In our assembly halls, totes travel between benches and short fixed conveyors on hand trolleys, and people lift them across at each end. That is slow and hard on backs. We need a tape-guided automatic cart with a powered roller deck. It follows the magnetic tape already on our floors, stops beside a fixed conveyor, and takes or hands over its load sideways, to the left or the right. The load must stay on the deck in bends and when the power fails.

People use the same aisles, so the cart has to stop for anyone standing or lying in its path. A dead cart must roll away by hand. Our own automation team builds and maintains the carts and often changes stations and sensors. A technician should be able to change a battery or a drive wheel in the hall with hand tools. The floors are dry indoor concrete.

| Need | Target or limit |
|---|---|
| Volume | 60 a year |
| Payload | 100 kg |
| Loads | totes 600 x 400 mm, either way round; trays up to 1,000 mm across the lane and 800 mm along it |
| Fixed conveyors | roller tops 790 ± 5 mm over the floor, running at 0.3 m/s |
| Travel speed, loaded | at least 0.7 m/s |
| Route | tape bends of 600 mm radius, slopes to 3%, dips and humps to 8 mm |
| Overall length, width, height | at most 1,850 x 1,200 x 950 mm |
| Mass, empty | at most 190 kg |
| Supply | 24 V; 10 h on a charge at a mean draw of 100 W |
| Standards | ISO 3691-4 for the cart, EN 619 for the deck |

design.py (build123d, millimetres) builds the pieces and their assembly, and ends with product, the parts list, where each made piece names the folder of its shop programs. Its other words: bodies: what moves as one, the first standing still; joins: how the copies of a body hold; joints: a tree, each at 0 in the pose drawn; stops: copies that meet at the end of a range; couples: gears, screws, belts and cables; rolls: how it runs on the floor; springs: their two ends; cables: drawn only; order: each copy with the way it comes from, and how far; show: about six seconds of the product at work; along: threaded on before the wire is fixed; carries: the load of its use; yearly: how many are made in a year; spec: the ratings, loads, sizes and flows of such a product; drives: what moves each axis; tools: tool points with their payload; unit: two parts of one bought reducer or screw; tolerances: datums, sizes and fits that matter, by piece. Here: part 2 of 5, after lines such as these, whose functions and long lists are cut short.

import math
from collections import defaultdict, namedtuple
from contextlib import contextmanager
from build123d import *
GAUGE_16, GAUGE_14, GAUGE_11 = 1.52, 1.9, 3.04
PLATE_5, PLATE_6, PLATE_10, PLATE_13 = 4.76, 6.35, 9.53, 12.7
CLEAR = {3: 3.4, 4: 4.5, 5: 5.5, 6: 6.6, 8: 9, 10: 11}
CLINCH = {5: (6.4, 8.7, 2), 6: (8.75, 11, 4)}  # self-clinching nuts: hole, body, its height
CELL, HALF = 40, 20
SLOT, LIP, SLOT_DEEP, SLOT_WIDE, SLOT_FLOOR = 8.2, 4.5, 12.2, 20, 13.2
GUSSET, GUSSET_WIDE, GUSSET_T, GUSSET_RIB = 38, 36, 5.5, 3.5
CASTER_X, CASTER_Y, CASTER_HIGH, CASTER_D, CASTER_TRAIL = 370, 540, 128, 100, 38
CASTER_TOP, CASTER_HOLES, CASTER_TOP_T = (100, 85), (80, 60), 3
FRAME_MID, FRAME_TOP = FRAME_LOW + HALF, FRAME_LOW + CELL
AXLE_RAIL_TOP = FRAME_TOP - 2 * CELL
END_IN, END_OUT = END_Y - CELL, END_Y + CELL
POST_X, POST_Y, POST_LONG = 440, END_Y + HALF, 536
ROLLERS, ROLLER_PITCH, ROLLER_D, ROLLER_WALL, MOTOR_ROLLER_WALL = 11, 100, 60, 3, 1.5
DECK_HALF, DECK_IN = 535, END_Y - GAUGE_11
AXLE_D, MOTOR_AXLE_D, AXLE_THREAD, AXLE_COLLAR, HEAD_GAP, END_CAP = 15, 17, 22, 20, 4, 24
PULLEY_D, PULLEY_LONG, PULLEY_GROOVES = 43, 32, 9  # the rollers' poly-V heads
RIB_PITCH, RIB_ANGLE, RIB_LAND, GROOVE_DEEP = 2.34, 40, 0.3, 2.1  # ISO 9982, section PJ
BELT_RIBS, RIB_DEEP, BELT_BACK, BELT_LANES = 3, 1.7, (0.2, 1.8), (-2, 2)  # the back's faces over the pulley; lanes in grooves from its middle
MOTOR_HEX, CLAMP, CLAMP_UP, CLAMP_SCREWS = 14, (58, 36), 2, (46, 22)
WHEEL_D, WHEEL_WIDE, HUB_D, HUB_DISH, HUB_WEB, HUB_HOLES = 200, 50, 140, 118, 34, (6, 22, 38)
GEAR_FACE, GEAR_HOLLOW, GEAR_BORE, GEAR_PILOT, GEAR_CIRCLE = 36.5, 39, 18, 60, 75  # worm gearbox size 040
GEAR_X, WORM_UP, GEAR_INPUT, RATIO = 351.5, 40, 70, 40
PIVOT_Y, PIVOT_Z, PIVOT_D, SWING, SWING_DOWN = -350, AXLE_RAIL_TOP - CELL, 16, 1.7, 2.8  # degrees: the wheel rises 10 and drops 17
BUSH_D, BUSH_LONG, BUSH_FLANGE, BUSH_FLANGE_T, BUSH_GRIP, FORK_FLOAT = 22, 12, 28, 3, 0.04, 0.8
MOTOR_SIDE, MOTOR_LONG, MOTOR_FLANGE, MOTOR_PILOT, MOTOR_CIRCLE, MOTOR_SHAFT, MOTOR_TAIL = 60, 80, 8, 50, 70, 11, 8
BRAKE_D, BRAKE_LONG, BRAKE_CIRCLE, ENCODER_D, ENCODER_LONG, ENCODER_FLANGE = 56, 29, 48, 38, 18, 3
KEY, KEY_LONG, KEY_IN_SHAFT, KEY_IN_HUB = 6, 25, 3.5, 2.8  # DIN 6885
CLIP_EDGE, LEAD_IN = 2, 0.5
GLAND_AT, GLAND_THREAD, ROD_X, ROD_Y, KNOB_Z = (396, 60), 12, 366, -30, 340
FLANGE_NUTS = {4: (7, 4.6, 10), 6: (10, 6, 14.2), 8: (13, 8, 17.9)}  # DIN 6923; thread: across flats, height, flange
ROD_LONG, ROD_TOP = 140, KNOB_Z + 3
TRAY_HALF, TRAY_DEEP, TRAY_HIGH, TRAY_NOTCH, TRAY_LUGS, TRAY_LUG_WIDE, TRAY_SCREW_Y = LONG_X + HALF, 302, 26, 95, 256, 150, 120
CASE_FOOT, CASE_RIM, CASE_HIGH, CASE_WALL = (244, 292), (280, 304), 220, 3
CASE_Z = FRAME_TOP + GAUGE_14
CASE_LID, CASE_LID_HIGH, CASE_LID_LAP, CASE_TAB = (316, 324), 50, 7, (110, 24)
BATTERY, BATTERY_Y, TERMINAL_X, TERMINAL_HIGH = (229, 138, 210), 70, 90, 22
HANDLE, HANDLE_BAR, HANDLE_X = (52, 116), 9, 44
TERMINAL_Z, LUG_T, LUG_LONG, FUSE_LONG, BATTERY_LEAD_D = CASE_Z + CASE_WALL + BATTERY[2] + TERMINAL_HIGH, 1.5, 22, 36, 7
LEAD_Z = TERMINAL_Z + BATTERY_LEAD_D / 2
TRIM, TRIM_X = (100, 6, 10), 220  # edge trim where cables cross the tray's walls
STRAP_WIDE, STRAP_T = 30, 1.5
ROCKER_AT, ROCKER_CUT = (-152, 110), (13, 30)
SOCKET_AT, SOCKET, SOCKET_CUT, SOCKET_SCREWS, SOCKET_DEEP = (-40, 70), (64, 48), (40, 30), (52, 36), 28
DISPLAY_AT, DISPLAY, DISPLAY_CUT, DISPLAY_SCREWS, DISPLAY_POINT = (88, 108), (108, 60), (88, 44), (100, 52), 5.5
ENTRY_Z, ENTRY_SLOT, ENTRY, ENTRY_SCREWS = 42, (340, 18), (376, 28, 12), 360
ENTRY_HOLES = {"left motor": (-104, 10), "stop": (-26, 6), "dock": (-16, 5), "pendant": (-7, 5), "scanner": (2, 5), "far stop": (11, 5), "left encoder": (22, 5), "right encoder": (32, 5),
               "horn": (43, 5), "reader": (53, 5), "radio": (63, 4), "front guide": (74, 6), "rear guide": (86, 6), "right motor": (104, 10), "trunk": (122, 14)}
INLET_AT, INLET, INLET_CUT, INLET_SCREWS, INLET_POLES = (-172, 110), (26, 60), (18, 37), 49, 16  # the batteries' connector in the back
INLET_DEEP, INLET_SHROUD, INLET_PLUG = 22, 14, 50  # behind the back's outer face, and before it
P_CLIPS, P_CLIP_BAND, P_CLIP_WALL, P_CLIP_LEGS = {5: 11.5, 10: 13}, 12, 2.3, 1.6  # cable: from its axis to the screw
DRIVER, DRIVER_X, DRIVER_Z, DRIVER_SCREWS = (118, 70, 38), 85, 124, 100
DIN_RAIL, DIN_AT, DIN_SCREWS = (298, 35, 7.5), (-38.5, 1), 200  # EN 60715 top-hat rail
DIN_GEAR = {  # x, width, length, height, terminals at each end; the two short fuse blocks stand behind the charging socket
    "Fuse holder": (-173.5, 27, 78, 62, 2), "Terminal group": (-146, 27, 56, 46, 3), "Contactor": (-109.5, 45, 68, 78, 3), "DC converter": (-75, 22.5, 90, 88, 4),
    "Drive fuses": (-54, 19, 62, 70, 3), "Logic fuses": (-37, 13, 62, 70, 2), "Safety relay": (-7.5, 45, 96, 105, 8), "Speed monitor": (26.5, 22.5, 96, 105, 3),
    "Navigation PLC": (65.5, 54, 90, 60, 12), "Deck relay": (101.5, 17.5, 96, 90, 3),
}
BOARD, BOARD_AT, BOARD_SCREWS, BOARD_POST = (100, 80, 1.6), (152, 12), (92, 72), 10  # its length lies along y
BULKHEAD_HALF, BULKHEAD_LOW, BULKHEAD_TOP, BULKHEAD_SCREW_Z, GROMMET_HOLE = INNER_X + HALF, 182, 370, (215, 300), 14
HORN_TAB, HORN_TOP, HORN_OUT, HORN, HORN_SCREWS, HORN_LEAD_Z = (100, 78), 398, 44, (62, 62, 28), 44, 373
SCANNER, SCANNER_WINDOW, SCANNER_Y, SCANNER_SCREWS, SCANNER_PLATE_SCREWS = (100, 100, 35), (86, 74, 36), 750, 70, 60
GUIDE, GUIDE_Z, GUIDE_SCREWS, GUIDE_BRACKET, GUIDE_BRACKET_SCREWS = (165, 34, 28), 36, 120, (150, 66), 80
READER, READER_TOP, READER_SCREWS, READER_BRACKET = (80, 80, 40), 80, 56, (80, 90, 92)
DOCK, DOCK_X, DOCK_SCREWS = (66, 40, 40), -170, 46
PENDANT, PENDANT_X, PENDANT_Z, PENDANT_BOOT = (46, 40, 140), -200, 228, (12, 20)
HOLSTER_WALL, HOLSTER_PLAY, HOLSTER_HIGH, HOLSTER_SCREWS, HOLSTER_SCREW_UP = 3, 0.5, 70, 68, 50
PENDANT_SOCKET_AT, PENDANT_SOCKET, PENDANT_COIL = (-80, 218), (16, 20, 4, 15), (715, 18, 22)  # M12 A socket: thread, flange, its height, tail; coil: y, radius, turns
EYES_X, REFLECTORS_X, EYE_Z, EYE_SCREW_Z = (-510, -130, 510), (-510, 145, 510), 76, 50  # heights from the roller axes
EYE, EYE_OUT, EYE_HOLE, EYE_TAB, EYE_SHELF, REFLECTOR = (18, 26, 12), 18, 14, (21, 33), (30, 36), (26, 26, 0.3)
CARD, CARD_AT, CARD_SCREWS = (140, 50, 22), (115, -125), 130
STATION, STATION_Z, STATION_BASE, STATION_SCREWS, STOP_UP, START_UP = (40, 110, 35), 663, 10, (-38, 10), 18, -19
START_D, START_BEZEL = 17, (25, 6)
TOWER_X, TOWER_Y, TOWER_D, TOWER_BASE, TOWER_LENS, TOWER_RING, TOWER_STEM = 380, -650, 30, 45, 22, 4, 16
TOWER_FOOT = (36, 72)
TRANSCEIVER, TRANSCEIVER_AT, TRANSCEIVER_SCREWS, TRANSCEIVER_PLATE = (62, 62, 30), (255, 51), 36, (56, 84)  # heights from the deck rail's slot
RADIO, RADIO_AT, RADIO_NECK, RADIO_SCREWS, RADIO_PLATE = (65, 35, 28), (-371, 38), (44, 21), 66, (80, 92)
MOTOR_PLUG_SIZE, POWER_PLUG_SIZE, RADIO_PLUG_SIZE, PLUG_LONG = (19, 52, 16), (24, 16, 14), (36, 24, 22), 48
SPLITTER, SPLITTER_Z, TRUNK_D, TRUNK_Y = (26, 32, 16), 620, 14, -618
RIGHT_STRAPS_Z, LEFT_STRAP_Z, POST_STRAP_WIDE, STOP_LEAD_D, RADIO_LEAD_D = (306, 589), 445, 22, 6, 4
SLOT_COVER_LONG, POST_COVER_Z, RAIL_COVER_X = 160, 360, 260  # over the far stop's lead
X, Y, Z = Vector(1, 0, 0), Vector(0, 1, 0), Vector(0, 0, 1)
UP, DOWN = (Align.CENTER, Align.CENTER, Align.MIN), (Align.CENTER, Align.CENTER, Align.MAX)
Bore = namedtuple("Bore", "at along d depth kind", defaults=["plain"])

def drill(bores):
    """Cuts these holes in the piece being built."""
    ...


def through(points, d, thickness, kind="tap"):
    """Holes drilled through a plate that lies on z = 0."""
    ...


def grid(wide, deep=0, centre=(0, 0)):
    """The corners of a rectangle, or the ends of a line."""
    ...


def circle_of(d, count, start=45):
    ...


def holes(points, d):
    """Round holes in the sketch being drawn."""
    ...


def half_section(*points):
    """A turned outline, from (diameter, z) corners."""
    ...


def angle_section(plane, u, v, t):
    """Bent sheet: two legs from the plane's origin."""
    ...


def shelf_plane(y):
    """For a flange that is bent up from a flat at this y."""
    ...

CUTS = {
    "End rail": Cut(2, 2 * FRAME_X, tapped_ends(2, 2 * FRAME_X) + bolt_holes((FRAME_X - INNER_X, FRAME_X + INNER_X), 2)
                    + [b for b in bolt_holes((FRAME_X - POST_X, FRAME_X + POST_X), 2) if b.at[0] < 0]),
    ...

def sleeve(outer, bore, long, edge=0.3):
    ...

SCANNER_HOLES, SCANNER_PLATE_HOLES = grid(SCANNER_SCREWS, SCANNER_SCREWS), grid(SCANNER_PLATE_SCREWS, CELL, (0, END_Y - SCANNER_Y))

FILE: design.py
def make_scanner_plate():
    """About the scanner's axis. It lies on the end rail, which sets the scan level, and the scanner hangs under it."""
    long = SCANNER_Y + SCANNER[1] / 2 - END_IN
    with BuildPart() as plate:
        with BuildSketch():
            with Locations((0, (SCANNER[1] - long) / 2)):
                RectangleRounded(SCANNER[0], long, 6)
            holes(SCANNER_HOLES, CLEAR[4] + 0.5)
            holes(SCANNER_PLATE_HOLES, CLEAR[6])
        extrude(amount=PLATE_5)
    return plate.part


GUIDE_DROP = AXLE_RAIL_TOP - HALF - GUIDE_Z


def make_guide_bracket():
    """About the rail's slot. It takes a guide sensor or the dock sensor; the slots set its height."""
    with BuildPart() as bracket:
        with BuildSketch():
            with Locations((0, -GUIDE_DROP / 2 + 3)):
                RectangleRounded(*GUIDE_BRACKET, 4)
            with Locations(*grid(GUIDE_BRACKET_SCREWS)):
                SlotOverall(16, CLEAR[6], rotation=90, mode=Mode.SUBTRACT)
            holes([p for apart in (GUIDE_SCREWS, DOCK_SCREWS) for p in grid(apart, centre=(0, -GUIDE_DROP))], CLEAR[4])
        extrude(amount=GAUGE_11)
    return bracket.part


READER_DROP, READER_OUT = FRAME_MID - READER_TOP, READER_BRACKET[2] - READER[1] / 2 - 4


def make_reader_bracket():
    """About the rail's slot, +y downward."""
    with BuildPart() as bracket:
        extrude(angle_section(shelf_plane(READER_DROP), *READER_BRACKET[1:], GAUGE_11), READER_BRACKET[0] / 2, both=True)
        drill(through(grid(READER_SCREWS), CLEAR[6], GAUGE_11, "plain"))
        drill([Bore((x, READER_DROP, READER_OUT), -Y, CLEAR[4], GAUGE_11) for x, _ in grid(READER_SCREWS)])
    return bracket.part


EYE_SHELF_UP = EYE_Z - EYE[2] / 2 - EYE_SCREW_Z


def make_eye_bracket():
    """About its fixing screw."""
    with BuildPart() as bracket:
        extrude(angle_section(shelf_plane(EYE_SHELF_UP), EYE_TAB[1], EYE_SHELF[1], GAUGE_11), EYE_SHELF[0] / 2, both=True)
        with BuildSketch() as waste:
            Rectangle(2 * EYE_SHELF[0], 4 * EYE_TAB[1])
            with Locations((0, EYE_SHELF_UP)):
                SlotOverall(2 * EYE_TAB[1] - 1, EYE_TAB[0], rotation=90, mode=Mode.SUBTRACT)
            SlotOverall(12, CLEAR[4], rotation=90)
        extrude(amount=2 * GAUGE_11 + 3, mode=Mode.SUBTRACT)
        drill([Bore((0, EYE_SHELF_UP, EYE_OUT), -Y, CLEAR[4], GAUGE_11)])
    return bracket.part


def make_tower_foot():
    """About the tower's axis."""
    with BuildPart() as foot:
        with BuildSketch():
            with Locations((0, (TOWER_FOOT[1] - TOWER_FOOT[0]) / 2)):
                RectangleRounded(*TOWER_FOOT, 5)
            holes([(0, 0)], TOWER_STEM + 0.5)
            holes([(0, -POST_Y - TOWER_Y)], CLEAR[6])
        extrude(amount=PLATE_6)
    return foot.part


def make_transceiver_plate():
    """About the deck rail's slot."""
    with BuildPart() as plate:
        with BuildSketch():
            with Locations((0, TRANSCEIVER_PLATE[1] / 2 - 13)):
                RectangleRounded(*TRANSCEIVER_PLATE, 3)
            holes(grid(TRANSCEIVER_SCREWS), CLEAR[6])
            holes(grid(TRANSCEIVER_SCREWS, centre=(0, TRANSCEIVER_AT[1])), CLEAR[4])
        extrude(amount=GAUGE_11)
    return plate.part


def make_radio_plate():
    """About the deck rail's slot; its tail carries the lead's weight."""
    wide, high = RADIO_PLATE
    with BuildPart() as plate:
        with BuildSketch() as flat:
            Polygon((-wide / 2, -11), (2, -11), (6, -high / 2), (21, -high / 2), (26, -11), (wide / 2, -11), (wide / 2, 11), (RADIO[0] / 2 - 2, HALF), (RADIO[0] / 2 - 2, high / 2 + 4),
                    (2 - RADIO[0] / 2, high / 2 + 4), (2 - RADIO[0] / 2, HALF), (-wide / 2, 11), align=None)
            fillet(flat.vertices(), 3)
            holes(grid(RADIO_SCREWS), CLEAR[6])
            holes(grid(TRANSCEIVER_SCREWS, centre=(0, RADIO_AT[1])), CLEAR[4])
        extrude(amount=GAUGE_11)
    return plate.part


# ---- Standard parts

HEX_KEY = {3: 2.5, 4: 3, 5: 4, 6: 5, 8: 6}


def hexagon(flats, z, high, mode=Mode.ADD):
    """A hexagonal prism in the piece being built."""
    with BuildSketch(Plane.XY.offset(z), mode=Mode.PRIVATE) as section:
        RegularPolygon(flats / 2, 6, major_radius=False)
    extrude(section.sketch, high, mode=mode)


def disc(d, z, high, mode=Mode.ADD, at=(0, 0)):
    """A cylinder from z upward in the piece being built."""
    with Locations((*at, z + high / 2)):
        Cylinder(d / 2, abs(high), mode=mode)


def slab(wide, deep, z, high, corner=0, mode=Mode.ADD, at=(0, 0)):
    """A block with round upright edges, from z upward, in the piece being built."""
    with BuildSketch(Plane.XY.offset(z), mode=Mode.PRIVATE) as section:
        with Locations(at):
            RectangleRounded(wide, deep, corner) if corner else Rectangle(wide, deep)
    extrude(section.sketch, high, mode=mode)


def make_screw(standard, d, long):
    shank = [(0, -long), (d - 1, -long), (d, 0.5 - long)]
    with BuildPart() as screw:
        if standard == "ISO4762":
            head = {3: 5.5, 4: 7, 5: 8.5, 6: 10, 8: 13}[d]
            revolve(half_section(*shank, (d, 0), (head, 0), (head, 0.9 * d), (0.9 * head, d), (0, d)), Axis.Z)
            hexagon(HEX_KEY[d], 0.45 * d, d, Mode.SUBTRACT)
        elif standard == "ISO7380":
            head, high = {3: 5.7, 4: 7.6, 5: 9.5, 6: 10.5, 8: 14}[d], 0.55 * d
            with BuildSketch(Plane.XZ):
                with BuildLine():
                    Polyline((0.45 * d, high), (0, high), *[(r / 2, z) for r, z in shank], (d / 2, 0), (head / 2, 0), (head / 2, 0.15 * high))
                    RadiusArc((head / 2, 0.15 * high), (0.45 * d, high), -0.45 * head)
                make_face()
            revolve(axis=Axis.Z)
            hexagon({3: 2, 4: 2.5, 5: 3, 6: 4, 8: 5}[d], 0.2 * d, d, Mode.SUBTRACT)
        elif standard == "ISO10642":
            revolve(half_section(*shank, (d, -0.62 * d), (2.24 * d, 0), (0, 0)), Axis.Z)
            hexagon(4, -0.4 * d, d, Mode.SUBTRACT)
        elif standard == "ISO4026":
            revolve(half_section(*shank, (d, 0), (0, 0)), Axis.Z)
            hexagon(d / 2, -0.6 * d, d, Mode.SUBTRACT)
        else:  # hexagon flange bolt, DIN 6921
            flats, flange, high = {8: (13, 18, 8.1), 10: (15, 22.3, 9.2)}[d]
            revolve(half_section(*shank, (d, 0), (flange, 0), (flange, 0.15 * d), (flats, 0.3 * d), (0, 0.3 * d)), Axis.Z)
            hexagon(flats, 0, high)
    return screw.part


def make_nut(d, flats, high, flange=0):
    with BuildPart() as nut:
        hexagon(flats, 0, high)
        if flange:
            disc(flange, 0, 1.5)
        disc(d, 0, high, Mode.SUBTRACT)
    return nut.part


def make_flange_nut(d):
    return make_nut(d, *FLANGE_NUTS[d])


def make_panel_nut(d):
    return make_nut(d, *PANEL_NUTS[d][:2])


def make_slot_nut(thread):
    """Its shoulders bear under the lips at z = 0; the slot runs along x."""
    side = [(4.35, -6.4), (6.75, -4), (6.75, 0), (3.9, 0), (3.9, 1.2)]
    with BuildPart() as nut:
        with BuildSketch(Plane.YZ.offset(-8)):
            Polygon(*side, *[(-y, z) for y, z in side[::-1]], align=None)
        extrude(amount=22)
        disc(3, -7.7, 2, at=(11.6, 0))  # the sprung ball
        disc(thread, -7, 9, Mode.SUBTRACT)
    return nut.part


def make_gusset():
    with BuildPart() as gusset:
        with BuildSketch():
            Polygon((0, 0), (GUSSET, 0), (GUSSET, GUSSET_T), (GUSSET_T, GUSSET), (0, GUSSET), align=None)
        extrude(amount=GUSSET_WIDE / 2, both=True)
        with Locations((GUSSET_T, GUSSET_T, 0)):
            Box(GUSSET, GUSSET, GUSSET_WIDE - 2 * GUSSET_RIB, align=(Align.MIN, Align.MIN, Align.CENTER), mode=Mode.SUBTRACT)
        drill([Bore((HALF, 0, 0), Y, CLEAR[8], GUSSET_T), Bore((0, HALF, 0), X, CLEAR[8], GUSSET_T)])
    return gusset.part


def make_circlip(inner, outer, thick, lug):
    """lug: the diameter at which its two plier lugs stand."""
    with BuildPart() as clip:
        with BuildSketch():
            Circle(outer / 2)
            Circle(inner / 2, mode=Mode.SUBTRACT)
            with Locations((-3.6, -lug / 2), (3.6, -lug / 2)):
                Circle(1.9)
                Circle(0.8, mode=Mode.SUBTRACT)
            Rectangle(3, outer, align=(Align.CENTER, Align.MAX), mode=Mode.SUBTRACT)
        extrude(amount=thick)
    return clip.part


def make_key():
    with BuildPart() as key:
        with BuildSketch():
            SlotOverall(KEY_LONG, KEY)
        extrude(amount=KEY)
    return key.part


def make_pivot_bush():
    low = BUSH_FLANGE_T - BUSH_LONG
    with BuildPart() as bush:
        revolve(half_section((PIVOT_D + 0.8, low), (BUSH_D - 0.8, low), (BUSH_D + BUSH_GRIP, low + 0.4), (BUSH_D + BUSH_GRIP, 0), (BUSH_FLANGE, 0), (BUSH_FLANGE, BUSH_FLANGE_T),
                             (PIVOT_D + 0.8, BUSH_FLANGE_T), (PIVOT_D, BUSH_FLANGE_T - 0.4), (PIVOT_D, low + 0.4)), Axis.Z)
    return bush.part


def make_spring_rod():
    with BuildPart() as rod:
        Cylinder(4, ROD_LONG, align=DOWN)
        chamfer(rod.edges().filter_by(GeomType.CIRCLE), 0.6)
    return rod.part


def make_ball_knob():
    with BuildPart() as knob:
        with Locations((0, 0, 10)):
            Sphere(12.5)
        slab(30, 30, -5, 5, mode=Mode.SUBTRACT)
        disc(8, 0, 14.5, Mode.SUBTRACT)
    return knob.part


def make_cable_gland():
    with BuildPart() as gland:
        revolve(half_section((0, -8), (GLAND_THREAD, -8), (GLAND_THREAD, 0), (14, 0), (14, 15), (10, 19), (0, 19)), Axis.Z)
        hexagon(15, 0, 4)
        hexagon(15, 6, 7)
        disc(6, -8, 27, Mode.SUBTRACT)
    return gland.part


def make_grommet():
    lip = [(GROMMET_HOLE, GAUGE_11 / 2), (GROMMET_HOLE + 2, GAUGE_11 / 2), (GROMMET_HOLE, GAUGE_11 / 2 + 2), (6, GAUGE_11 / 2 + 2)]
    with BuildPart() as grommet:
        revolve(half_section(*lip, *[(d, -z) for d, z in lip[::-1]]), Axis.Z)
    return grommet.part


def make_p_clip(d):
    with BuildPart() as clip:
        with BuildSketch(Plane.XZ):
            Rectangle(P_CLIPS[d] + P_CLIP_BAND / 2, P_CLIP_LEGS, align=(Align.MIN, Align.MIN))
            with Locations((0, d / 2 + P_CLIP_WALL)):
                Circle(d / 2 + P_CLIP_WALL)
                Circle(d / 2, mode=Mode.SUBTRACT)
        extrude(amount=P_CLIP_BAND / 2, both=True)
        drill(through([(P_CLIPS[d], 0)], 5.3, P_CLIP_LEGS, "plain"))
    return clip.part


def make_edge_trim():
    """The sheet's edge lies along x, at z = 0."""
    long, wide, high = TRIM
    with BuildPart() as trim:
        with BuildSketch(Plane.YZ):
            with Locations((0, 2 - high / 2)):
                RectangleRounded(wide, high, 1.5)
            Rectangle(GAUGE_14, high, align=(Align.CENTER, Align.MAX), mode=Mode.SUBTRACT)
        extrude(amount=long / 2, both=True)
    return trim.part


def make_slot_cover():
    """It lies on a profile's face at z = 0, and its barbs hook under the lips; the slot runs along x."""
    wall = SLOT / 2
    side = [(wall + 1.4, 0.8), (wall + 1.4, 0), (wall, 0), (wall, -LIP), (wall + 0.3, -LIP), (wall - 0.5, -LIP - 1.5), (wall - 0.8, -LIP - 1.5), (wall - 0.8, 0)]
    with BuildPart() as cover:
        with BuildSketch(Plane.YZ):
            Polygon(*side, *[(-y, z) for y, z in side[::-1]], align=None)
        extrude(amount=SLOT_COVER_LONG / 2, both=True)
    return cover.part


def make_board_standoff():
    with BuildPart() as standoff:
        hexagon(5.5, 0, BOARD_POST)
        disc(3, -6, 6)
        disc(3, BOARD_POST - 6, 6, Mode.SUBTRACT)
    return standoff.part


def make_clinch_nut(d):
    hole, body, high = CLINCH[d]
    with BuildPart() as nut:
        revolve(half_section((d, -0.9), (hole, -0.9), (hole, 0), (body, 0), (body, high), (d, high)), Axis.Z)
    return nut.part


def vee(middle, deep):
    """The corners of a poly-V groove or rib at this place along the roller, as (diameter, z)."""
    mouth = (RIB_PITCH - RIB_LAND) / 2
    floor = mouth - deep * math.tan(math.radians(RIB_ANGLE / 2))
    return [(PULLEY_D, middle - mouth), (PULLEY_D - 2 * deep, middle - floor), (PULLEY_D - 2 * deep, middle + floor), (PULLEY_D, middle + mouth)]


def ribs(count, middle=0):
    return [middle + (k - (count - 1) / 2) * RIB_PITCH for k in range(count)]


def make_ribbed_belt():
    """It passes 170 N at the roller's skin before it slips, more than the motor roller's rated 100."""
    inside, outside = (PULLEY_D + 2 * over for over in BELT_BACK)
    flanks = [p for z in ribs(BELT_RIBS) for corners in [vee(z, RIB_DEEP)] for p in ((inside, corners[0][1]), *corners, (inside, corners[-1][1]))]
    section = half_section(*flanks[1:-1], (outside, flanks[-1][1]), (outside, flanks[0][1])).rotate(Axis.Z, 90)
    with BuildPart() as belt:
        revolve(section, Axis.Z, 180)
        extrude(section, ROLLER_PITCH / 2, dir=X)
        extrude(section.rotate(Axis.Z, 180), ROLLER_PITCH / 2, dir=X)
        mirror(about=Plane.YZ.offset(ROLLER_PITCH / 2))
    return belt.part


# ---- Bought units: casters, gearmotors and rollers

CASTER_CROWN, CASTER_AXLE = -CASTER_TOP_T - 10, (0, CASTER_TRAIL, CASTER_D / 2 - CASTER_HIGH)


def make_caster_top():
    with BuildPart() as top:
        slab(*CASTER_TOP, -CASTER_TOP_T, CASTER_TOP_T, 7.5)
        drill([Bore((x, y, 0), -Z, CLEAR[8], CASTER_TOP_T) for x, y in grid(*CASTER_HOLES)])
        low = CASTER_CROWN - 2.7  # upper ball race and king pin
        revolve(half_section((0, -1), (46, -1), (46, -3), (59, -7.5), (12, -7.5), (12, low), (18, low), (12, low - 3), (0, low - 3)), Axis.Z)
    return top.part


def make_caster_fork():
    with BuildPart() as fork:
        with BuildSketch(Plane.XZ):
            with Locations((0, CASTER_CROWN - CASTER_HIGH)):
                RectangleRounded(49, 2 * CASTER_HIGH, 6.25)
                RectangleRounded(44, 2 * CASTER_HIGH - 5, 3.75, mode=Mode.SUBTRACT)
        extrude(amount=CASTER_D, both=True)
        with BuildSketch(Plane.YZ):
            with Locations(CASTER_AXLE[1:]):
                Circle(13)
            Polygon((-32, CASTER_CROWN), (-32, CASTER_CROWN - 10), (CASTER_TRAIL - 10, CASTER_AXLE[2] - 8), (CASTER_TRAIL + 12.6, CASTER_AXLE[2] + 3), (32, CASTER_CROWN), align=None)
        extrude(amount=CASTER_D, both=True, mode=Mode.INTERSECT)
        revolve(half_section((0, CASTER_CROWN), (64, CASTER_CROWN), (59, CASTER_CROWN + 5.4), (0, CASTER_CROWN + 5.4)), Axis.Z)  # lower ball race
        disc(12.2, CASTER_CROWN - 5, 15, Mode.SUBTRACT)
        with Locations(Location(CASTER_AXLE, (0, 90, 0))):
            Cylinder(5, 62)
        for s in (-1, 1):
            with BuildSketch(Plane(origin=Vector(CASTER_AXLE) + X * (s * 24.5), z_dir=s * X)):
                RegularPolygon(8, 6, major_radius=False)
            extrude(amount=6.5)
    return fork.part


def make_caster_wheel():
    face = [(10.2, 21.8), (22, 21.8), (22, 6.5), (66, 6.5), (66, 15), (76, 16), (CASTER_D - 8, 16), (CASTER_D, 11)]
    with BuildPart() as wheel:
        revolve(half_section(*face, *[(d, -z) for d, z in face[::-1]]), Axis.Z)
    return wheel.part


def make_drive_tyre():
    with BuildPart() as tyre:
        Cylinder(WHEEL_D / 2, WHEEL_WIDE)
        fillet(tyre.edges().filter_by(GeomType.CIRCLE), 4)
        Cylinder(HUB_D / 2, WHEEL_WIDE, mode=Mode.SUBTRACT)
        chamfer(tyre.edges(Select.LAST).filter_by(GeomType.CIRCLE), LEAD_IN)
    return tyre.part


# The gearbox's output runs along z; its worm lies along x, WORM_UP toward +y.
GEAR_BEARING, GEAR_BEARING_Z, GEAR_SEAL_Z, WORM_AXIS = (30, 55, 13), 16, 30, Plane(origin=(0, WORM_UP, 0), x_dir=Y, z_dir=X)
GEAR_FIXINGS = [Bore((x, y, s * GEAR_FACE), -s * Z, 6, 12) for s in (-1, 1) for x, y in circle_of(GEAR_CIRCLE, 4)]
MOTOR_FIXINGS = [Bore((GEAR_INPUT, WORM_UP + y, z), -X, 4, 10) for y, z in circle_of(MOTOR_CIRCLE, 4)]


def make_gearbox_housing():
    with BuildPart() as housing:
        slab(100, 121, -26, 52, 8, at=(0, 10.5))
        for z in (-32, 26):  # the four feet on each face
            for x, y in grid(76, 97, (0, 10.5)):
                slab(24, 24, z, 6, 8, at=(x, y))
        disc(87, -GEAR_FACE, 2 * GEAR_FACE)
        disc(GEAR_PILOT - 0.04, -GEAR_HOLLOW, 2 * GEAR_HOLLOW)
        with Locations(WORM_AXIS):
            disc(50, -54, 54 + GEAR_INPUT)
        with BuildSketch(WORM_AXIS.offset(GEAR_INPUT)):
            RectangleRounded(MOTOR_SIDE + 2, MOTOR_SIDE + 2, 6)
        extrude(amount=-12)
        disc(GEAR_BEARING[1], -GEAR_HOLLOW, 2 * GEAR_HOLLOW, Mode.SUBTRACT)
        disc(64, -14, 28, Mode.SUBTRACT)
        with Locations(WORM_AXIS):
            disc(24, -48, 48 + GEAR_INPUT, Mode.SUBTRACT)
            disc(MOTOR_PILOT + 0.05, GEAR_INPUT - 4, 4, Mode.SUBTRACT)
        drill(GEAR_FIXINGS + MOTOR_FIXINGS)
    return housing.part


def make_gearbox_seal():
    """A lip seal: the lip is drawn 0.3 into the hollow shaft."""
    bore, outer, _ = GEAR_BEARING
    with BuildPart() as seal:
        revolve(half_section((outer, 0), (outer, 7), (bore + 2, 7), (bore - 0.6, 1.5), (bore + 2, 0), (bore + 5, 0), (bore + 6, 5), (outer - 4, 5), (outer - 4, 0)), Axis.Z)
    return seal.part


def make_worm_wheel():
    """With its hollow shaft; the keyway lies toward +y."""
    with BuildPart() as wheel:
        disc(GEAR_BEARING[0] - 0.06, -GEAR_HOLLOW, 2 * GEAR_HOLLOW)
        disc(36, 0.1 - GEAR_BEARING_Z, 2 * GEAR_BEARING_Z - 0.2)
        disc(59, -10, 20)
        disc(GEAR_BORE, -GEAR_HOLLOW, 2 * GEAR_HOLLOW, Mode.SUBTRACT)
        slab(KEY, 2 * KEY_IN_HUB + 4, -GEAR_HOLLOW, 2 * GEAR_HOLLOW, mode=Mode.SUBTRACT, at=(0, GEAR_BORE / 2 - 2))
    return wheel.part


def make_worm():
    """Along z, with its journals and its keyed input bore."""
    with BuildPart() as worm:
        revolve(half_section((0, -47.9), (23.9, -47.9), (23.9, -38), (15, -38), (15, -20), (20, -18), (20, 18), (15, 20), (15, 36), (23.9, 36), (23.9, GEAR_INPUT - 4), (0, GEAR_INPUT - 4)), Axis.Z)
        disc(MOTOR_SHAFT, GEAR_INPUT - 31, 27, Mode.SUBTRACT)
        slab(6, 4, GEAR_INPUT - 31, 27, mode=Mode.SUBTRACT, at=(MOTOR_SHAFT / 2 - 1.2, 0))
    return worm.part


# Motor, brake and encoder run along z from the gearbox's input flange.
BRAKE_HOLES = circle_of(BRAKE_CIRCLE, 3, 90)
BRAKE_FIXINGS = [Bore((x, y, MOTOR_LONG), -Z, 3, 11) for x, y in BRAKE_HOLES]
MOTOR_PLUG = (MOTOR_SIDE / 2 + 12, 0, 55)


def make_motor_stator():
    with BuildPart() as stator:
        slab(MOTOR_SIDE, MOTOR_SIDE, 0, MOTOR_LONG, 5)
        for x, y in circle_of(MOTOR_CIRCLE + 8, 4):  # corner channels for the screws
            slab(15, 15, MOTOR_FLANGE, MOTOR_LONG, 3, Mode.SUBTRACT, (x, y))
        disc(MOTOR_PILOT, -3, 3)
        slab(14, 20, MOTOR_PLUG[2] - 10, 20, 2, at=(MOTOR_PLUG[0] - 7, 0))
        revolve(half_section((0, -3), (MOTOR_SHAFT + 4.1, -3), (MOTOR_SHAFT + 4.1, 12), (31, 12), (31, 66), (12.1, 66), (12.1, MOTOR_LONG), (0, MOTOR_LONG)), Axis.Z, mode=Mode.SUBTRACT)
        drill([Bore((x, y, 0), Z, CLEAR[4], MOTOR_FLANGE) for x, y in circle_of(MOTOR_CIRCLE, 4)] + BRAKE_FIXINGS)
    return stator.part


def make_motor_rotor():
    """Sold with its keys: for the worm, the brake and the encoder."""
    tail = MOTOR_LONG + BRAKE_LONG + ENCODER_LONG - 4
    with BuildPart() as rotor:
        revolve(half_section((0, -30), (MOTOR_SHAFT - 0.02, -30), (MOTOR_SHAFT - 0.02, -4), (MOTOR_SHAFT + 4, -4), (MOTOR_SHAFT + 4, 12.1), (30, 12.1), (30, 65.9), (12, 65.9),
                             (12, MOTOR_LONG - 0.5), (MOTOR_TAIL, MOTOR_LONG - 0.5), (MOTOR_TAIL, tail), (0, tail)), Axis.Z)
        slab(4, 4, -27, 18, at=(MOTOR_SHAFT / 2 - 0.5, 0))
        for z in (MOTOR_LONG + 1, MOTOR_LONG + BRAKE_LONG + 3):
            slab(2, 2, z, 8, at=(MOTOR_TAIL / 2 - 0.2, 0))
    return rotor.part


def make_brake_body():
    """Coil body, armature plate and the three sleeves."""
    with BuildPart() as body:
        revolve(half_section((15, 5), (BRAKE_D - 1, 5), (BRAKE_D - 1, 8.15), (BRAKE_D, 8.15), (BRAKE_D, BRAKE_LONG), (15, BRAKE_LONG)), Axis.Z)
        for place in BRAKE_HOLES:
            disc(5.5, 0, 5, at=place)
            disc(3.2, 0, BRAKE_LONG, Mode.SUBTRACT, place)
    return body.part


def make_brake_disc():
    with BuildPart() as rotor:
        revolve(half_section((MOTOR_TAIL, 0), (40.5, 0), (40.5, 5), (14, 5), (14, 10), (MOTOR_TAIL, 10)), Axis.Z)
        slab(4, 2, 0, 10, mode=Mode.SUBTRACT, at=(MOTOR_TAIL / 2 - 1, 0))
    return rotor.part


def make_encoder_body():
    with BuildPart() as body:
        disc(BRAKE_D, 0, ENCODER_FLANGE)
        disc(ENCODER_D, 0, ENCODER_LONG)
        revolve(half_section((0, 0), (12.1, 0), (12.1, 6.9), (31, 6.9), (31, 9.1), (12.1, 9.1), (12.1, ENCODER_LONG - 3), (0, ENCODER_LONG - 3)), Axis.Z, mode=Mode.SUBTRACT)
        drill([Bore((x, y, 0), Z, 3.2, ENCODER_FLANGE) for x, y in BRAKE_HOLES])
    return body.part


def make_encoder_disc():
    with BuildPart() as wheel:
        revolve(half_section((MOTOR_TAIL, 1), (12, 1), (12, 7), (30, 7), (30, 9), (12, 9), (12, 13), (MOTOR_TAIL, 13)), Axis.Z)
        slab(4, 2, 1, 12, mode=Mode.SUBTRACT, at=(MOTOR_TAIL / 2 - 1, 0))
    return wheel.part


# The rollers run along z from the front frame's inner face. Their maker fits heads and bearings, and sets the end float.
ROLLER_LONG, MOTOR_HEX_OUT = 2 * DECK_IN, 3 * GAUGE_11 - 0.4
MOTOR_AXLE_OUT = MOTOR_HEX_OUT + 12
AXLE_BORES = [Bore((0, 0, 0), Z, 10, AXLE_THREAD), Bore((0, 0, ROLLER_LONG), -Z, 10, AXLE_THREAD)]


def axle_outline(d, *swellings):
    """A fixed axle between its two end collars; swellings: the corners of what it carries."""
    collar = HEAD_GAP - 0.2
    return [(AXLE_COLLAR, 0), (AXLE_COLLAR, collar), (d, collar), *swellings, (d, ROLLER_LONG - collar), (AXLE_COLLAR, ROLLER_LONG - collar), (AXLE_COLLAR, ROLLER_LONG), (0, ROLLER_LONG)]


def make_roller_axle():
    with BuildPart() as axle:
        revolve(half_section((0, 0), *axle_outline(AXLE_D)), Axis.Z)
        drill(AXLE_BORES)
    return axle.part


def make_motor_roller_core():
    """Fixed axle, with the brake, the motor and its planetary gear."""
    d = MOTOR_AXLE_D
    drive = [(d, 70), (50, 70), (50, 110), (52, 110), (52, 270), (47, 270), (47, 340), (d, 340)]
    with BuildPart() as core:
        revolve(half_section((0, -MOTOR_AXLE_OUT), (12, -MOTOR_AXLE_OUT), (12, 0), *axle_outline(d, *drive)), Axis.Z)
        hexagon(MOTOR_HEX, -MOTOR_HEX_OUT, MOTOR_HEX_OUT)
        drill([Bore((0, 0, -MOTOR_AXLE_OUT), Z, 6, MOTOR_AXLE_OUT + 5), AXLE_BORES[1]])
    return core.part


def roller_shell(axle, wall):
    """Poly-V head, tube and end cap, from the head's face."""
    long, bore, inside = ROLLER_LONG - 2 * HEAD_GAP, axle + 0.1, ROLLER_D - 2 * wall
    grooves = [corner for z in ribs(PULLEY_GROOVES, PULLEY_LONG / 2) for corner in vee(z, GROOVE_DEEP)]
    with BuildPart() as shell:
        revolve(half_section((bore, 0), (PULLEY_D, 0), *grooves, (PULLEY_D, PULLEY_LONG), (ROLLER_D - 3, PULLEY_LONG), (ROLLER_D, PULLEY_LONG + 1.5), (ROLLER_D, long - 1.5), (ROLLER_D - 3, long),
                             (bore, long), (bore, long - END_CAP), (inside, long - END_CAP), (inside, PULLEY_LONG + END_CAP), (bore, PULLEY_LONG + END_CAP)), Axis.Z)
    return shell.part


def make_roller_tube():
    return roller_shell(AXLE_D, ROLLER_WALL)


def make_motor_roller_shell():
    return roller_shell(MOTOR_AXLE_D, MOTOR_ROLLER_WALL)


# ---- Bought units: battery and case

def case_outline(z, size, corner):
    with BuildSketch(Plane.XY.offset(z), mode=Mode.PRIVATE) as outline:
        RectangleRounded(*size, corner)
    return outline.sketch


def less(size, wall):
    return size[0] - 2 * wall, size[1] - 2 * wall

def make_battery_case():
    with BuildPart() as case:
        loft([case_outline(0, CASE_FOOT, 10), case_outline(CASE_HIGH, CASE_RIM, 16)])
        slab(*less(CASE_LID, CASE_WALL + 1), CASE_HIGH - 5, 5, 22)
        for s in (-1, 1):  # carrying handles
            slab(14, 110, CASE_HIGH - 36, 32, 5, at=(s * (CASE_RIM[0] / 2 + 3), 0))
            slab(14, 84, CASE_HIGH - 36, 24, 3, Mode.SUBTRACT, (s * (CASE_RIM[0] / 2 + 9), 0))
        loft([case_outline(CASE_WALL, less(CASE_FOOT, CASE_WALL), 6), case_outline(CASE_HIGH, less(CASE_RIM, CASE_WALL), 13)], mode=Mode.SUBTRACT)
    return case.part


def make_case_lid():
    """It rests on the case's rim at z = 0."""
    crown = less(CASE_LID, 5)
    with BuildPart() as lid:
        loft([case_outline(-CASE_LID_LAP, CASE_LID, 26), case_outline(CASE_LID_HIGH, crown, 26)])
        fillet(lid.faces().sort_by(Axis.Z)[-1].edges(), 10)
        for s in (-1, 1):  # domes over the terminals, either side of the strap
            with BuildSketch(Plane.XY.offset(CASE_LID_HIGH)):
                with Locations((s * 82, 0)):
                    RectangleRounded(96, 270, 20)
            extrude(amount=7, taper=45)
            with BuildSketch(Plane.XZ.offset(s * CASE_LID[1] / 2)):  # snap tab
                Polygon((-CASE_TAB[0] / 2, CASE_LID_HIGH - 12), (-CASE_TAB[0] / 2, -CASE_LID_LAP), (8 - CASE_TAB[0] / 2, -CASE_LID_LAP - CASE_TAB[1]),
                        (CASE_TAB[0] / 2 - 8, -CASE_LID_LAP - CASE_TAB[1]), (CASE_TAB[0] / 2, -CASE_LID_LAP), (CASE_TAB[0] / 2, CASE_LID_HIGH - 12), align=None)
            extrude(amount=-s * 7)
        slab(*less(CASE_LID, CASE_WALL + 0.5), -50, 50, 22.5, Mode.SUBTRACT)
        slab(*less(crown, CASE_WALL + 1), 0, CASE_LID_HIGH - CASE_WALL - 1, 22, Mode.SUBTRACT)
        with BuildSketch(Plane.YZ.offset(-CASE_LID[0] / 2)):  # the leads' notches are open below, so the lid lifts off them
            with Locations(*grid(2 * BATTERY_Y)):
                SlotCenterToCenter(2 * (LEAD_Z - CASE_Z - CASE_HIGH), 2 * BATTERY_LEAD_D, rotation=90)
        extrude(amount=15, mode=Mode.SUBTRACT)
    return lid.part


TERMINAL_THREADS = [Bore((x, y, BATTERY[2] + TERMINAL_HIGH), -Z, 6, 10) for x, y in grid(2 * TERMINAL_X)]


def make_battery():
    with BuildPart() as battery:
        slab(*BATTERY[:2], 0, BATTERY[2], 6)
        for place in grid(2 * TERMINAL_X):
            disc(16, BATTERY[2], TERMINAL_HIGH, at=place)
        for s in (-1, 1):  # two handles, folded flat; raised, they stand either side of the deck's middle tie
            slab(*HANDLE, BATTERY[2], HANDLE_BAR, 4, at=(s * HANDLE_X, 0))
            slab(HANDLE[0], HANDLE[1] - 2 * HANDLE_BAR, BATTERY[2], HANDLE_BAR, 4, Mode.SUBTRACT, (s * (HANDLE_X + HANDLE_BAR), 0))
        drill(TERMINAL_THREADS)
    return battery.part


def make_battery_lug():
    """Its barrel points along x."""
    with BuildPart() as lug:
        slab(LUG_LONG, 14, 0, LUG_T, 5, at=(4, 0))
        with Locations(Location((LUG_LONG, 0, BATTERY_LEAD_D / 2), (0, 90, 0))):
            Cylinder(BATTERY_LEAD_D / 2 + 0.5, 13, align=DOWN)
        disc(6.4, 0, LUG_T, Mode.SUBTRACT)
    return lug.part


def make_battery_fuse():
    """Its tongue is screwed to the terminal, and the lead leaves along x."""
    with BuildPart() as fuse:
        slab(LUG_LONG, 14, 0, LUG_T, 5, at=(4, 0))
        slab(26, 20, -8, 22, 3, at=(FUSE_LONG - 13, 0))
        disc(6.4, 0, LUG_T, Mode.SUBTRACT)
    return fuse.part


def make_battery_strap():
    """Round lid, case and tray, from the tray's underside."""
    top = GAUGE_14 + CASE_HIGH + CASE_LID_HIGH
    side = [(TRAY_DEEP / 2, 0), (CASE_LID[1] / 2, top - CASE_LID_HIGH - CASE_LID_LAP - CASE_TAB[1]), (CASE_LID[1] / 2, top - 11), (CASE_LID[1] / 2 - 9, top)]
    with BuildPart() as strap:
        with BuildSketch(Plane.YZ):
            inside = Polygon(*side, *[(-y, z) for y, z in side[::-1]], align=None)
            offset(amount=STRAP_T)
            add(inside, mode=Mode.SUBTRACT)
        extrude(amount=STRAP_WIDE / 2, both=True)
        slab(STRAP_WIDE + 8, 60, top + 1, 12, 6)  # buckle
    return strap.part


# ---- Bought units in and on the control box; panel units face +z from the panel's outside

def make_rocker_switch():
    wide, high = ROCKER_CUT
    with BuildPart() as switch:
        slab(wide + 5, high + 6, 0, 2.5, 1.5)
        slab(wide - 0.2, high - 0.2, -22, 22)
        slab(wide - 2, high - 4, 1, 1.5, mode=Mode.SUBTRACT)
        with BuildSketch(Plane.YZ):  # snap barbs
            for s in (-1, 1):
                Polygon((s * (high / 2 - 1), -GAUGE_16), (s * (high / 2 + 0.5), -GAUGE_16), (s * (high / 2 - 0.1), -8), (s * (high / 2 - 1), -8), align=None)
        extrude(amount=3, both=True)
        for y in (-8, 8):
            slab(6.3, 0.8, -30, 8, at=(0, y))
    return switch.part


def make_rocker():
    with BuildPart() as rocker:
        with BuildSketch(Plane.YZ):
            Polygon((-12.9, 1), (12.9, 1), (12.9, 8), (0, 4.5), (-12.9, 3.5), align=None)
        extrude(amount=ROCKER_CUT[0] / 2 - 1.1, both=True)
    return rocker.part


def make_panel_unit(barrel, head, high, deep):
    """A round lamp or push button with a threaded barrel and two tabs."""
    with BuildPart() as unit:
        disc(head, 0, high)
        fillet(unit.edges().sort_by(Axis.Z)[-1], min(0.6 * high, 0.3 * head))
        disc(barrel, -deep, deep)
        for x in (-barrel / 4, barrel / 4):
            slab(0.6, 2.8, -deep - 5, 5, at=(x, 0))
    return unit.part


def make_charging_socket():
    with BuildPart() as socket:
        slab(*SOCKET, 0, 4, 3)
        slab(*less(SOCKET_CUT, 0.3), -SOCKET_DEEP, SOCKET_DEEP, 2)
        slab(32, 22, -14, 18, 4, Mode.SUBTRACT)
        for x in (-8, 8):  # the live contacts are sleeves, sunk in insulation
            disc(9, -14, 14, at=(x, 0))
            disc(4, -12, 12, Mode.SUBTRACT, (x, 0))
        for y in (-7.5, 7.5):  # the pilot contacts
            disc(4.5, -14, 14, at=(0, y))
            disc(1.5, -8, 8, Mode.SUBTRACT, (0, y))
        drill(through(grid(*SOCKET_SCREWS), CLEAR[3], 4, "plain"))
    return socket.part


def make_battery_inlet():
    with BuildPart() as inlet:
        slab(*INLET, 0, 4, 3)
        slab(*less(INLET_CUT, 0.3), -INLET_DEEP, INLET_DEEP + INLET_SHROUD, 1.5)
        slab(*less(INLET_CUT, 2), 0, INLET_SHROUD, 1, Mode.SUBTRACT)
        drill(through(grid(0, INLET_SCREWS), CLEAR[3], 4, "plain"))
    return inlet.part


def make_battery_plug():
    with BuildPart() as plug:
        slab(*less(INLET_CUT, 2), 0, INLET_SHROUD, 1)
        slab(*less(INLET_CUT, 0.3), INLET_SHROUD, INLET_PLUG - INLET_SHROUD, 1.5)
    return plug.part


def make_display_bezel():
    with BuildPart() as bezel:
        slab(*DISPLAY, 0, 4, 4)
        with BuildSketch():  # it comes to a point beside the set button
            Polygon((DISPLAY[0] / 2, -DISPLAY_SCREWS[1] / 2), (DISPLAY[0] / 2 + DISPLAY_POINT, 0), (DISPLAY[0] / 2, DISPLAY_SCREWS[1] / 2), align=None)
        extrude(amount=4)
        slab(*less(DISPLAY_CUT, 0.3), -20, 20, 1)
        slab(*less(DISPLAY_CUT, 1), 1, 2, mode=Mode.SUBTRACT)
        slab(*less(DISPLAY_CUT, 2), 3, 1, mode=Mode.SUBTRACT)
        disc(7, 4, 2, at=(DISPLAY_SCREWS[0] / 2 - 1, 0))  # its set button
        drill(through(grid(*DISPLAY_SCREWS), CLEAR[3], 4, "plain"))
    return bezel.part


def make_pane(wide, high, thick):
    with BuildPart() as pane:
        Box(wide, high, thick, align=UP)
    return pane.part


def make_cable_entry():
    with BuildPart() as entry:
        slab(*ENTRY[:2], 0, 4, 5)
        slab(ENTRY_SLOT[0], ENTRY[1] - 4, 0, ENTRY[2], 3)
        drill([Bore((-x, 0, 0), Z, d + 0.6, ENTRY[2]) for x, d in ENTRY_HOLES.values()] + through(grid(ENTRY_SCREWS), CLEAR[3], 4, "plain"))
    return entry.part


def make_motor_driver():
    return block_unit(DRIVER, 2, fixings(DRIVER_SCREWS))


def make_din_rail():
    long, wide, high = DIN_RAIL
    side = [(13.5, 0), (13.5, high - 1), (wide / 2, high - 1), (wide / 2, high), (12.5, high), (12.5, 1)]
    with BuildPart() as rail:
        with BuildSketch(Plane.YZ):
            Polygon(*side, *[(-y, z) for y, z in side[::-1]], align=None)
        extrude(amount=long / 2, both=True)
        drill(through(grid(DIN_SCREWS), CLEAR[4], 1, "plain"))
    return rail.part


def make_din_unit(name):
    """A modular housing whose foot clips round the rail's flanges; the rail's top is at z = 0."""
    _, wide, long, high, ways = DIN_GEAR[name]
    side = [(DIN_RAIL[1] / 2, 0), (DIN_RAIL[1] / 2, -1), (DIN_RAIL[1] / 2 - 0.6, -1), (DIN_RAIL[1] / 2 + 0.4, -3), (long / 2, -3), (long / 2, 0.7 * high), (long / 4, 0.7 * high), (long / 4, high)]
    with BuildPart() as unit:
        with BuildSketch(Plane.YZ):
            Polygon(*side, *[(-y, z) for y, z in side[::-1]], align=None)
        extrude(amount=wide / 2, both=True)
        with Locations((0, 0, 0.7 * high)):  # terminal screws
            with GridLocations(wide / ways, 0.75 * long, ways, 2):
                Cylinder(min(3, 0.35 * wide / ways), 8, mode=Mode.SUBTRACT)
    return unit.part


# ---- Bought sensors and signals

def block_unit(size, corner, fixings):
    """A potted block that stands on z = 0, with tapped holes in that face."""
    with BuildPart() as unit:
        slab(*size[:2], 0, size[2], corner)
        chamfer(unit.faces().sort_by(Axis.Z)[-1].edges(), 1)
        drill(fixings)
    return unit.part


def fixings(apart):
    return [Bore((x, y, 0), Z, 4, 10) for x, y in grid(apart)]


def make_guide_sensor():
    return block_unit((GUIDE[0], GUIDE[2], GUIDE[1]), 3, fixings(GUIDE_SCREWS))


def make_rfid_reader():
    return block_unit(READER, 8, fixings(READER_SCREWS))


def make_dock_sensor():
    return block_unit(DOCK, 3, fixings(DOCK_SCREWS))


def make_pendant():
    """It stands on z = 0, its buttons toward +y."""
    wide, deep, high = PENDANT
    with BuildPart() as pendant:
        slab(wide, deep, 0, high, 8)
        fillet(pendant.faces().sort_by(Axis.Z)[-1].edges(), 5)
        disc(PENDANT_BOOT[0], 0, -PENDANT_BOOT[1])
        slab(12, 20, HOLSTER_HIGH + 8, 45, 3, at=(wide / 2, 0))  # the enabling switch, under the fingers
        with BuildSketch(Plane.XZ.offset(-deep / 2)):  # ahead and back
            with Locations((0, high - 20), (0, high - 45)):
                Circle(8)
        extrude(amount=-3)
    return pendant.part


HOLSTER_BACK = PENDANT[1] / 2 + HOLSTER_PLAY + HOLSTER_WALL


def make_pendant_holster():
    """About the pendant's foot. The lead comes out through the slot in its floor and front."""
    room = less(PENDANT, -HOLSTER_PLAY)
    with BuildPart() as holster:
        slab(*less(room, -HOLSTER_WALL), -HOLSTER_WALL, HOLSTER_HIGH, 4)
        slab(HOLSTER_SCREWS + 14, HOLSTER_WALL, -HOLSTER_WALL, HOLSTER_HIGH, at=(0, HOLSTER_WALL / 2 - HOLSTER_BACK))
        slab(*room, 0, HOLSTER_HIGH, 2, Mode.SUBTRACT)
        slab(PENDANT_BOOT[0] + 2, PENDANT[1], -HOLSTER_WALL, HOLSTER_HIGH, 2, Mode.SUBTRACT, (0, (PENDANT[1] - PENDANT_BOOT[0]) / 2 - 1))
        drill([Bore((x, -HOLSTER_BACK, HOLSTER_SCREW_UP), Y, CLEAR[4], HOLSTER_WALL) for x, _ in grid(HOLSTER_SCREWS)])
    return holster.part


def make_pendant_socket():
    barrel, flange, high, tail = PENDANT_SOCKET
    with BuildPart() as socket:
        disc(flange, 0, high)
        disc(barrel, 0, -tail)
    return socket.part


SCANNER_FIXINGS = [Bore((x, y, 0), Z, 4, 10) for x, y in SCANNER_HOLES]


def make_scanner_body():
    return block_unit(SCANNER, 10, SCANNER_FIXINGS)


def make_scanner_window():
    root, tip, high = SCANNER_WINDOW
    with BuildPart() as window:
        revolve(half_section((0, 0), (root, 0), (tip, high), (0, high)), Axis.Z)
    return window.part


def make_horn():
    with BuildPart() as horn:
        add(block_unit(HORN, 6, fixings(HORN_SCREWS)))
        disc(40, HORN[2] - 6, 6, Mode.SUBTRACT)  # its mouth looks down, out of the dust
    return horn.part


def make_transceiver():
    return block_unit(TRANSCEIVER, 3, fixings(TRANSCEIVER_SCREWS))


def make_radio():
    with BuildPart() as radio:
        add(block_unit(RADIO, 3, fixings(TRANSCEIVER_SCREWS)))
        slab(RADIO_NECK[0], RADIO_NECK[1] + 4, 0, RADIO[2] - 2, 2, at=(4, -(RADIO[1] + RADIO_NECK[1]) / 2 + 2))
    return radio.part


def make_plug(wide, high, deep):
    return block_unit((wide, high, deep), 3, [])


def make_photo_eye():
    """Looks toward +y; it is aimed by turning it on its screw."""
    with BuildPart() as eye:
        slab(*EYE[:2], 0, EYE[2], 2)
        with Locations(Location((0, EYE[1] / 2, EYE[2] / 2), (90, 0, 0))):
            Cylinder(4, 3)
        disc(CLEAR[4], 0, EYE[2], Mode.SUBTRACT)
        disc(8.4, EYE[2] - 4, 4, Mode.SUBTRACT)
    return eye.part


def make_roller_card():
    wide, high, deep = CARD
    with BuildPart() as card:
        slab(wide, high, 0, 4, 3)
        slab(wide - 22, high, 0, deep, 3)
        slab(60, 12, deep - 2, 2, 1, Mode.SUBTRACT, (0, -15))  # the setting switches' recess
        for y in (-4, 9):  # trimmers for speed and ramp
            disc(7, deep - 2, 2, Mode.SUBTRACT, (42, y))
        drill(through(grid(CARD_SCREWS), CLEAR[4], 4, "plain"))
    return card.part


def make_station_base():
    with BuildPart() as base:
        slab(*STATION[:2], 0, STATION_BASE, 3)
        for y in STATION_SCREWS:
            disc(CLEAR[6], 0, STATION_BASE, Mode.SUBTRACT, (0, y))
            disc(12, 6, STATION_BASE, Mode.SUBTRACT, (0, y))
    return base.part


def make_station_cover():
    return block_unit((*STATION[:2], STATION[2] - STATION_BASE), 3, [])


def make_stop_button():
    with BuildPart() as button:
        with BuildSketch(Plane.XZ):
            with BuildLine():
                Polyline((0, 19), (0, 0), (9, 0), (9, 9), (14, 10), (14, 15))
                RadiusArc((14, 15), (0, 19), -28)
            make_face()
        revolve(axis=Axis.Z)
    return button.part


def make_start_button():
    with BuildPart() as button:
        disc(START_D, 0, 8)
        fillet(button.edges().sort_by(Axis.Z)[-1], 1.5)
    return button.part


def make_start_bezel():
    return sleeve(START_BEZEL[0], START_D, START_BEZEL[1], 0.8)


def make_round_plug():
    """M12 plug with its boot, toward +z."""
    with BuildPart() as plug:
        revolve(half_section((0, 0), (15, 0), (15, 16), (13, 16), (13, 30), (9, PLUG_LONG), (0, PLUG_LONG)), Axis.Z)
    return plug.part


def make_tower_base():
    with BuildPart() as base:
        disc(TOWER_D, 0, TOWER_BASE)
        disc(TOWER_STEM, -22, 22)
        disc(10, -34, 12)
    return base.part


def make_tower_part(high):
    with BuildPart() as part:
        disc(TOWER_D, 0, high)
        chamfer(part.edges().filter_by(GeomType.CIRCLE), 0.5)
    return part.part


def make_deck_splitter():
    with BuildPart() as splitter:
        slab(*SPLITTER[:2], 0, SPLITTER[2], 3)
        disc(CLEAR[6], 0, SPLITTER[2], Mode.SUBTRACT)
        disc(11, 6, SPLITTER[2], Mode.SUBTRACT)
    return splitter.part


def make_post_strap(cables):
    """Round a post and the cables that lie against it: cables are (x, y, diameter) from the post's axis."""
    with BuildPart() as strap:
        with BuildSketch():
            corners = [Vector(x, y) + Vector(d / 2, 0).rotate(Axis.Z, a) for x, y, d in cables for a in range(0, 360, 45)]
            Polygon(*outline_round([Vector(*p) for p in grid(CELL, CELL)] + corners), align=None)
            inside = Compound(faces())
            offset(amount=STRAP_T)
            add(inside, mode=Mode.SUBTRACT)
        extrude(amount=POST_STRAP_WIDE / 2, both=True)
    return strap.part


def outline_round(points):
    """The corners that a taut band touches, anticlockwise."""
    def half(run):
        kept = []
        for p in run:
            while len(kept) > 1 and (kept[-1] - kept[-2]).cross(p - kept[-1]).Z <= 1e-6:
                kept.pop()
            kept.append(p)
        return kept[:-1]
    points = sorted(points, key=lambda p: (p.X, p.Y))
    return [(p.X, p.Y) for p in half(points) + half(points[::-1])]


# ---- Where each copy stands, what it moves with, and the order in which they go together

# Every screw goes in with medium thread lock, unless it takes a locking nut, carries current, or lies beside ABS or PC:
# those beside plastic have a nylon patch instead. The pieces are listed as plain screws
# The roller bolts are tightened to 25 N m only: their 12 kN put 55 MPa on the axles' end collars.
SCREWS = {  # standard, thread, length
    "Frame screw": ("ISO4762", 8, 45), "Gusset screw": ("ISO7380", 8, 16), "Sheet screw": ("ISO7380", 8, 14), "Tie screw": ("ISO7380", 8, 20),
    "Drive plate screw": ("ISO4762", 8, 30), "Shaft end screw": ("ISO4762", 8, 20), "Skirt screw": ("ISO7380", 8, 16), "Long skirt screw": ("ISO7380", 8, 30),
    "Roller bolt": ("DIN6921", 10, 25), "Caster bolt": ("DIN6921", 8, 20), "Arm screw": ("ISO4762", 6, 20), "Stiffener screw": ("ISO4762", 6, 25),
    "Side plate screw": ("ISO10642", 6, 20), "Pin set screw": ("ISO4026", 6, 8), "Guard screw": ("ISO4762", 6, 14), "Bracket screw": ("ISO4762", 6, 12),
    "Fitting screw": ("ISO7380", 6, 16), "Box screw": ("ISO7380", 6, 20), "Bridge screw": ("ISO4762", 5, 20), "Lid screw": ("ISO7380", 5, 8),
    "Motor screw": ("ISO4762", 4, 16), "Sensor screw": ("ISO4762", 4, 10), "Plate screw": ("ISO7380", 4, 8), "Short plate screw": ("ISO7380", 4, 6),
    "Eye screw": ("ISO4762", 4, 16), "Brake screw": ("ISO4762", 3, 40), "Panel screw": ("ISO7380", 3, 10), "Board screw": ("ISO4762", 3, 6),
    "Tray screw": ("ISO7380", 8, 12), "Terminal screw": ("ISO4762", 6, 10), "Clip screw": ("ISO7380", 5, 12), "Card screw": ("ISO7380", 4, 12),
    "Fork screw": ("ISO7380", 8, 25), "Scanner screw": ("ISO7380", 4, 12), "Spare screw": ("ISO4762", 8, 16),
}
PANEL_UNITS = {  # barrel, head, head height, depth
    "Panel lamp": (8, 11, 4, 18), "Reset button": (12, 16, 4, 20), "Mode button": (22, 28, 6, 34), "Lid lamp": (19, 24, 12, 24),
}
PANEL_NUTS = {8: (10, 2, 0.75, 0.7), 12: (14, 2, 1, 1.1), 16: (19, 2.5, 1, 2.6), 19: (22, 3, 1, 3.8), 22: (25, 3, 1, 4.5)}  # thread: across flats, height, pitch, grams
WASHER, LID_WASHER = (24, 8.4, 2), (20, 5.3, 1.2)

PLACES, BODIES, JOINS, ORDER = defaultdict(list), defaultdict(list, frame=[]), [], []
BENCHES = [ORDER]  # the steps of the product, and of the groups that are being built aside
Rail = namedtuple("Rail", "along nuts")


def at(point, z=Z, x=None):
    return Location(Plane(origin=point, z_dir=z, x_dir=x if x is not None else Y if abs(z.X) > 0.9 else X))


def facing(way, point):
    """For a flat piece that stands upright with its top face toward way."""
    return at(point, way, Z.cross(way))


def on(place, x=0, y=0, z=0):
    """A point of a placed piece, in the product."""
    return (place * Pos(x, y, z)).position


def xyz(point):
    return [round(c, 3) for c in Vector(point)]


def copy(piece, place, body="frame"):
    PLACES[piece].append(place)
    name = f"{piece}-{len(PLACES[piece])}"
    BODIES[body].append(name)
    return name


def step(names, way, travel, beyond=()):
    """beyond: the further moves, outward, of what has to come in round a corner."""
    how = {"path": [xyz(move) for move in (way * travel, *beyond)]} if beyond else {"from": xyz(way), "travel": travel}
    BENCHES[-1].append({"put": names, **how})


def put(piece, place, way=Z, travel=40, body="frame", beyond=()):
    name = copy(piece, place, body)
    step([name], way, travel, beyond)
    return name


def put_round(piece, place, how):
    """A belt or strap, which is laid round what is already there."""
    name = copy(piece, place)
    BENCHES[-1].append({"put": [name], "in_place": how})
    return name


@contextmanager
def group(way=Z, travel=40, beyond=()):
    """What is put inside this block is built aside, and then comes in as one."""
    BENCHES.append([])
    yield
    steps = BENCHES.pop()
    name = steps[0]["put"][0].lstrip("@").lower() + " group"
    ORDER.append({"group": name, "steps": steps})
    step(["@" + name], way, travel, beyond)


def screw(piece, points, way, body="frame", beyond=()):
    """Screws whose heads bear at these points and look toward way."""
    step([copy(piece, at(p, way), body) for p in points], way, SCREWS[piece][2] + 2, beyond)


def bolt(piece, nut, points, way, grip, beyond=()):
    """Screws as above, through something grip thick, and their nuts."""
    screw(piece, points, way)
    step([copy(nut, at(Vector(p) - way * grip, -way)) for p in points], -way, 30, beyond)


def rail(piece, place, way=Z, travel=60):
    """A profile that comes with its slot nuts slid in."""
    bar = Rail(on(place, z=1) - on(place), [])
    with group(way, travel):
        put(piece, place)
        step(bar.nuts, bar.along, CUTS[piece].long + HALF)
    return bar


def slot_screw(piece, bar, points, way, grip, beyond=()):
    """Screws through something grip thick, into nuts under these points of a profile's face."""
    for p in points:
        bar.nuts.append(copy(f"Slot nut M{SCREWS[piece][1]}", at(Vector(p) - way * LIP, way, bar.along)))
    screw(piece, [Vector(p) + way * grip for p in points], way, beyond=beyond)


def frame_screw(points, way):
    """Screws across a profile, from these points of its face into the tapped core of the next."""
    screw("Frame screw", [Vector(p) - way * SLOT_DEEP for p in points], way)


def gusset(corner, u, bar_u, v, bar_v):
    """One leg runs along u on bar_u, the other along v on bar_v."""
    corner = Vector(corner)
    put("Gusset", at(corner, u.cross(v), u), (u + v).normalized(), 20)
    for bar, along, way in ((bar_u, u, v), (bar_v, v, u)):
        slot_screw("Gusset screw", bar, [corner + along * HALF], way, GUSSET_T, () if v.Z else (way * CELL, Z * CELL))


def cable_clip(piece, d, bar, point, way, toward_cable):
    """A P-clip for a cable of diameter d, screwed to this point of a profile's face."""
    put(piece, at(Vector(point) + toward_cable * P_CLIPS[d], way, -toward_cable), way, 15)
    slot_screw("Clip screw", bar, [point], way, P_CLIP_LEGS)


def sensor_on(piece, place, apart, sheet):
    """A unit that is held by two screws from behind the sheet that it stands on."""
    out = on(place, z=1) - on(place)
    put(piece, place, out, 15)
    screw("Sensor screw", [on(place, x, y, -sheet) for x, y in grid(apart)], -out)


CORNERS = [(s, t) for t in (-1, 1) for s in (-1, 1)]  # left or right, front or rear
END_RAILS, LONG_RAILS, AXLE_RAILS, BOX_RAILS, POSTS, UPRIGHTS, LEGS, DECK_RAILS = ({} for _ in range(8))
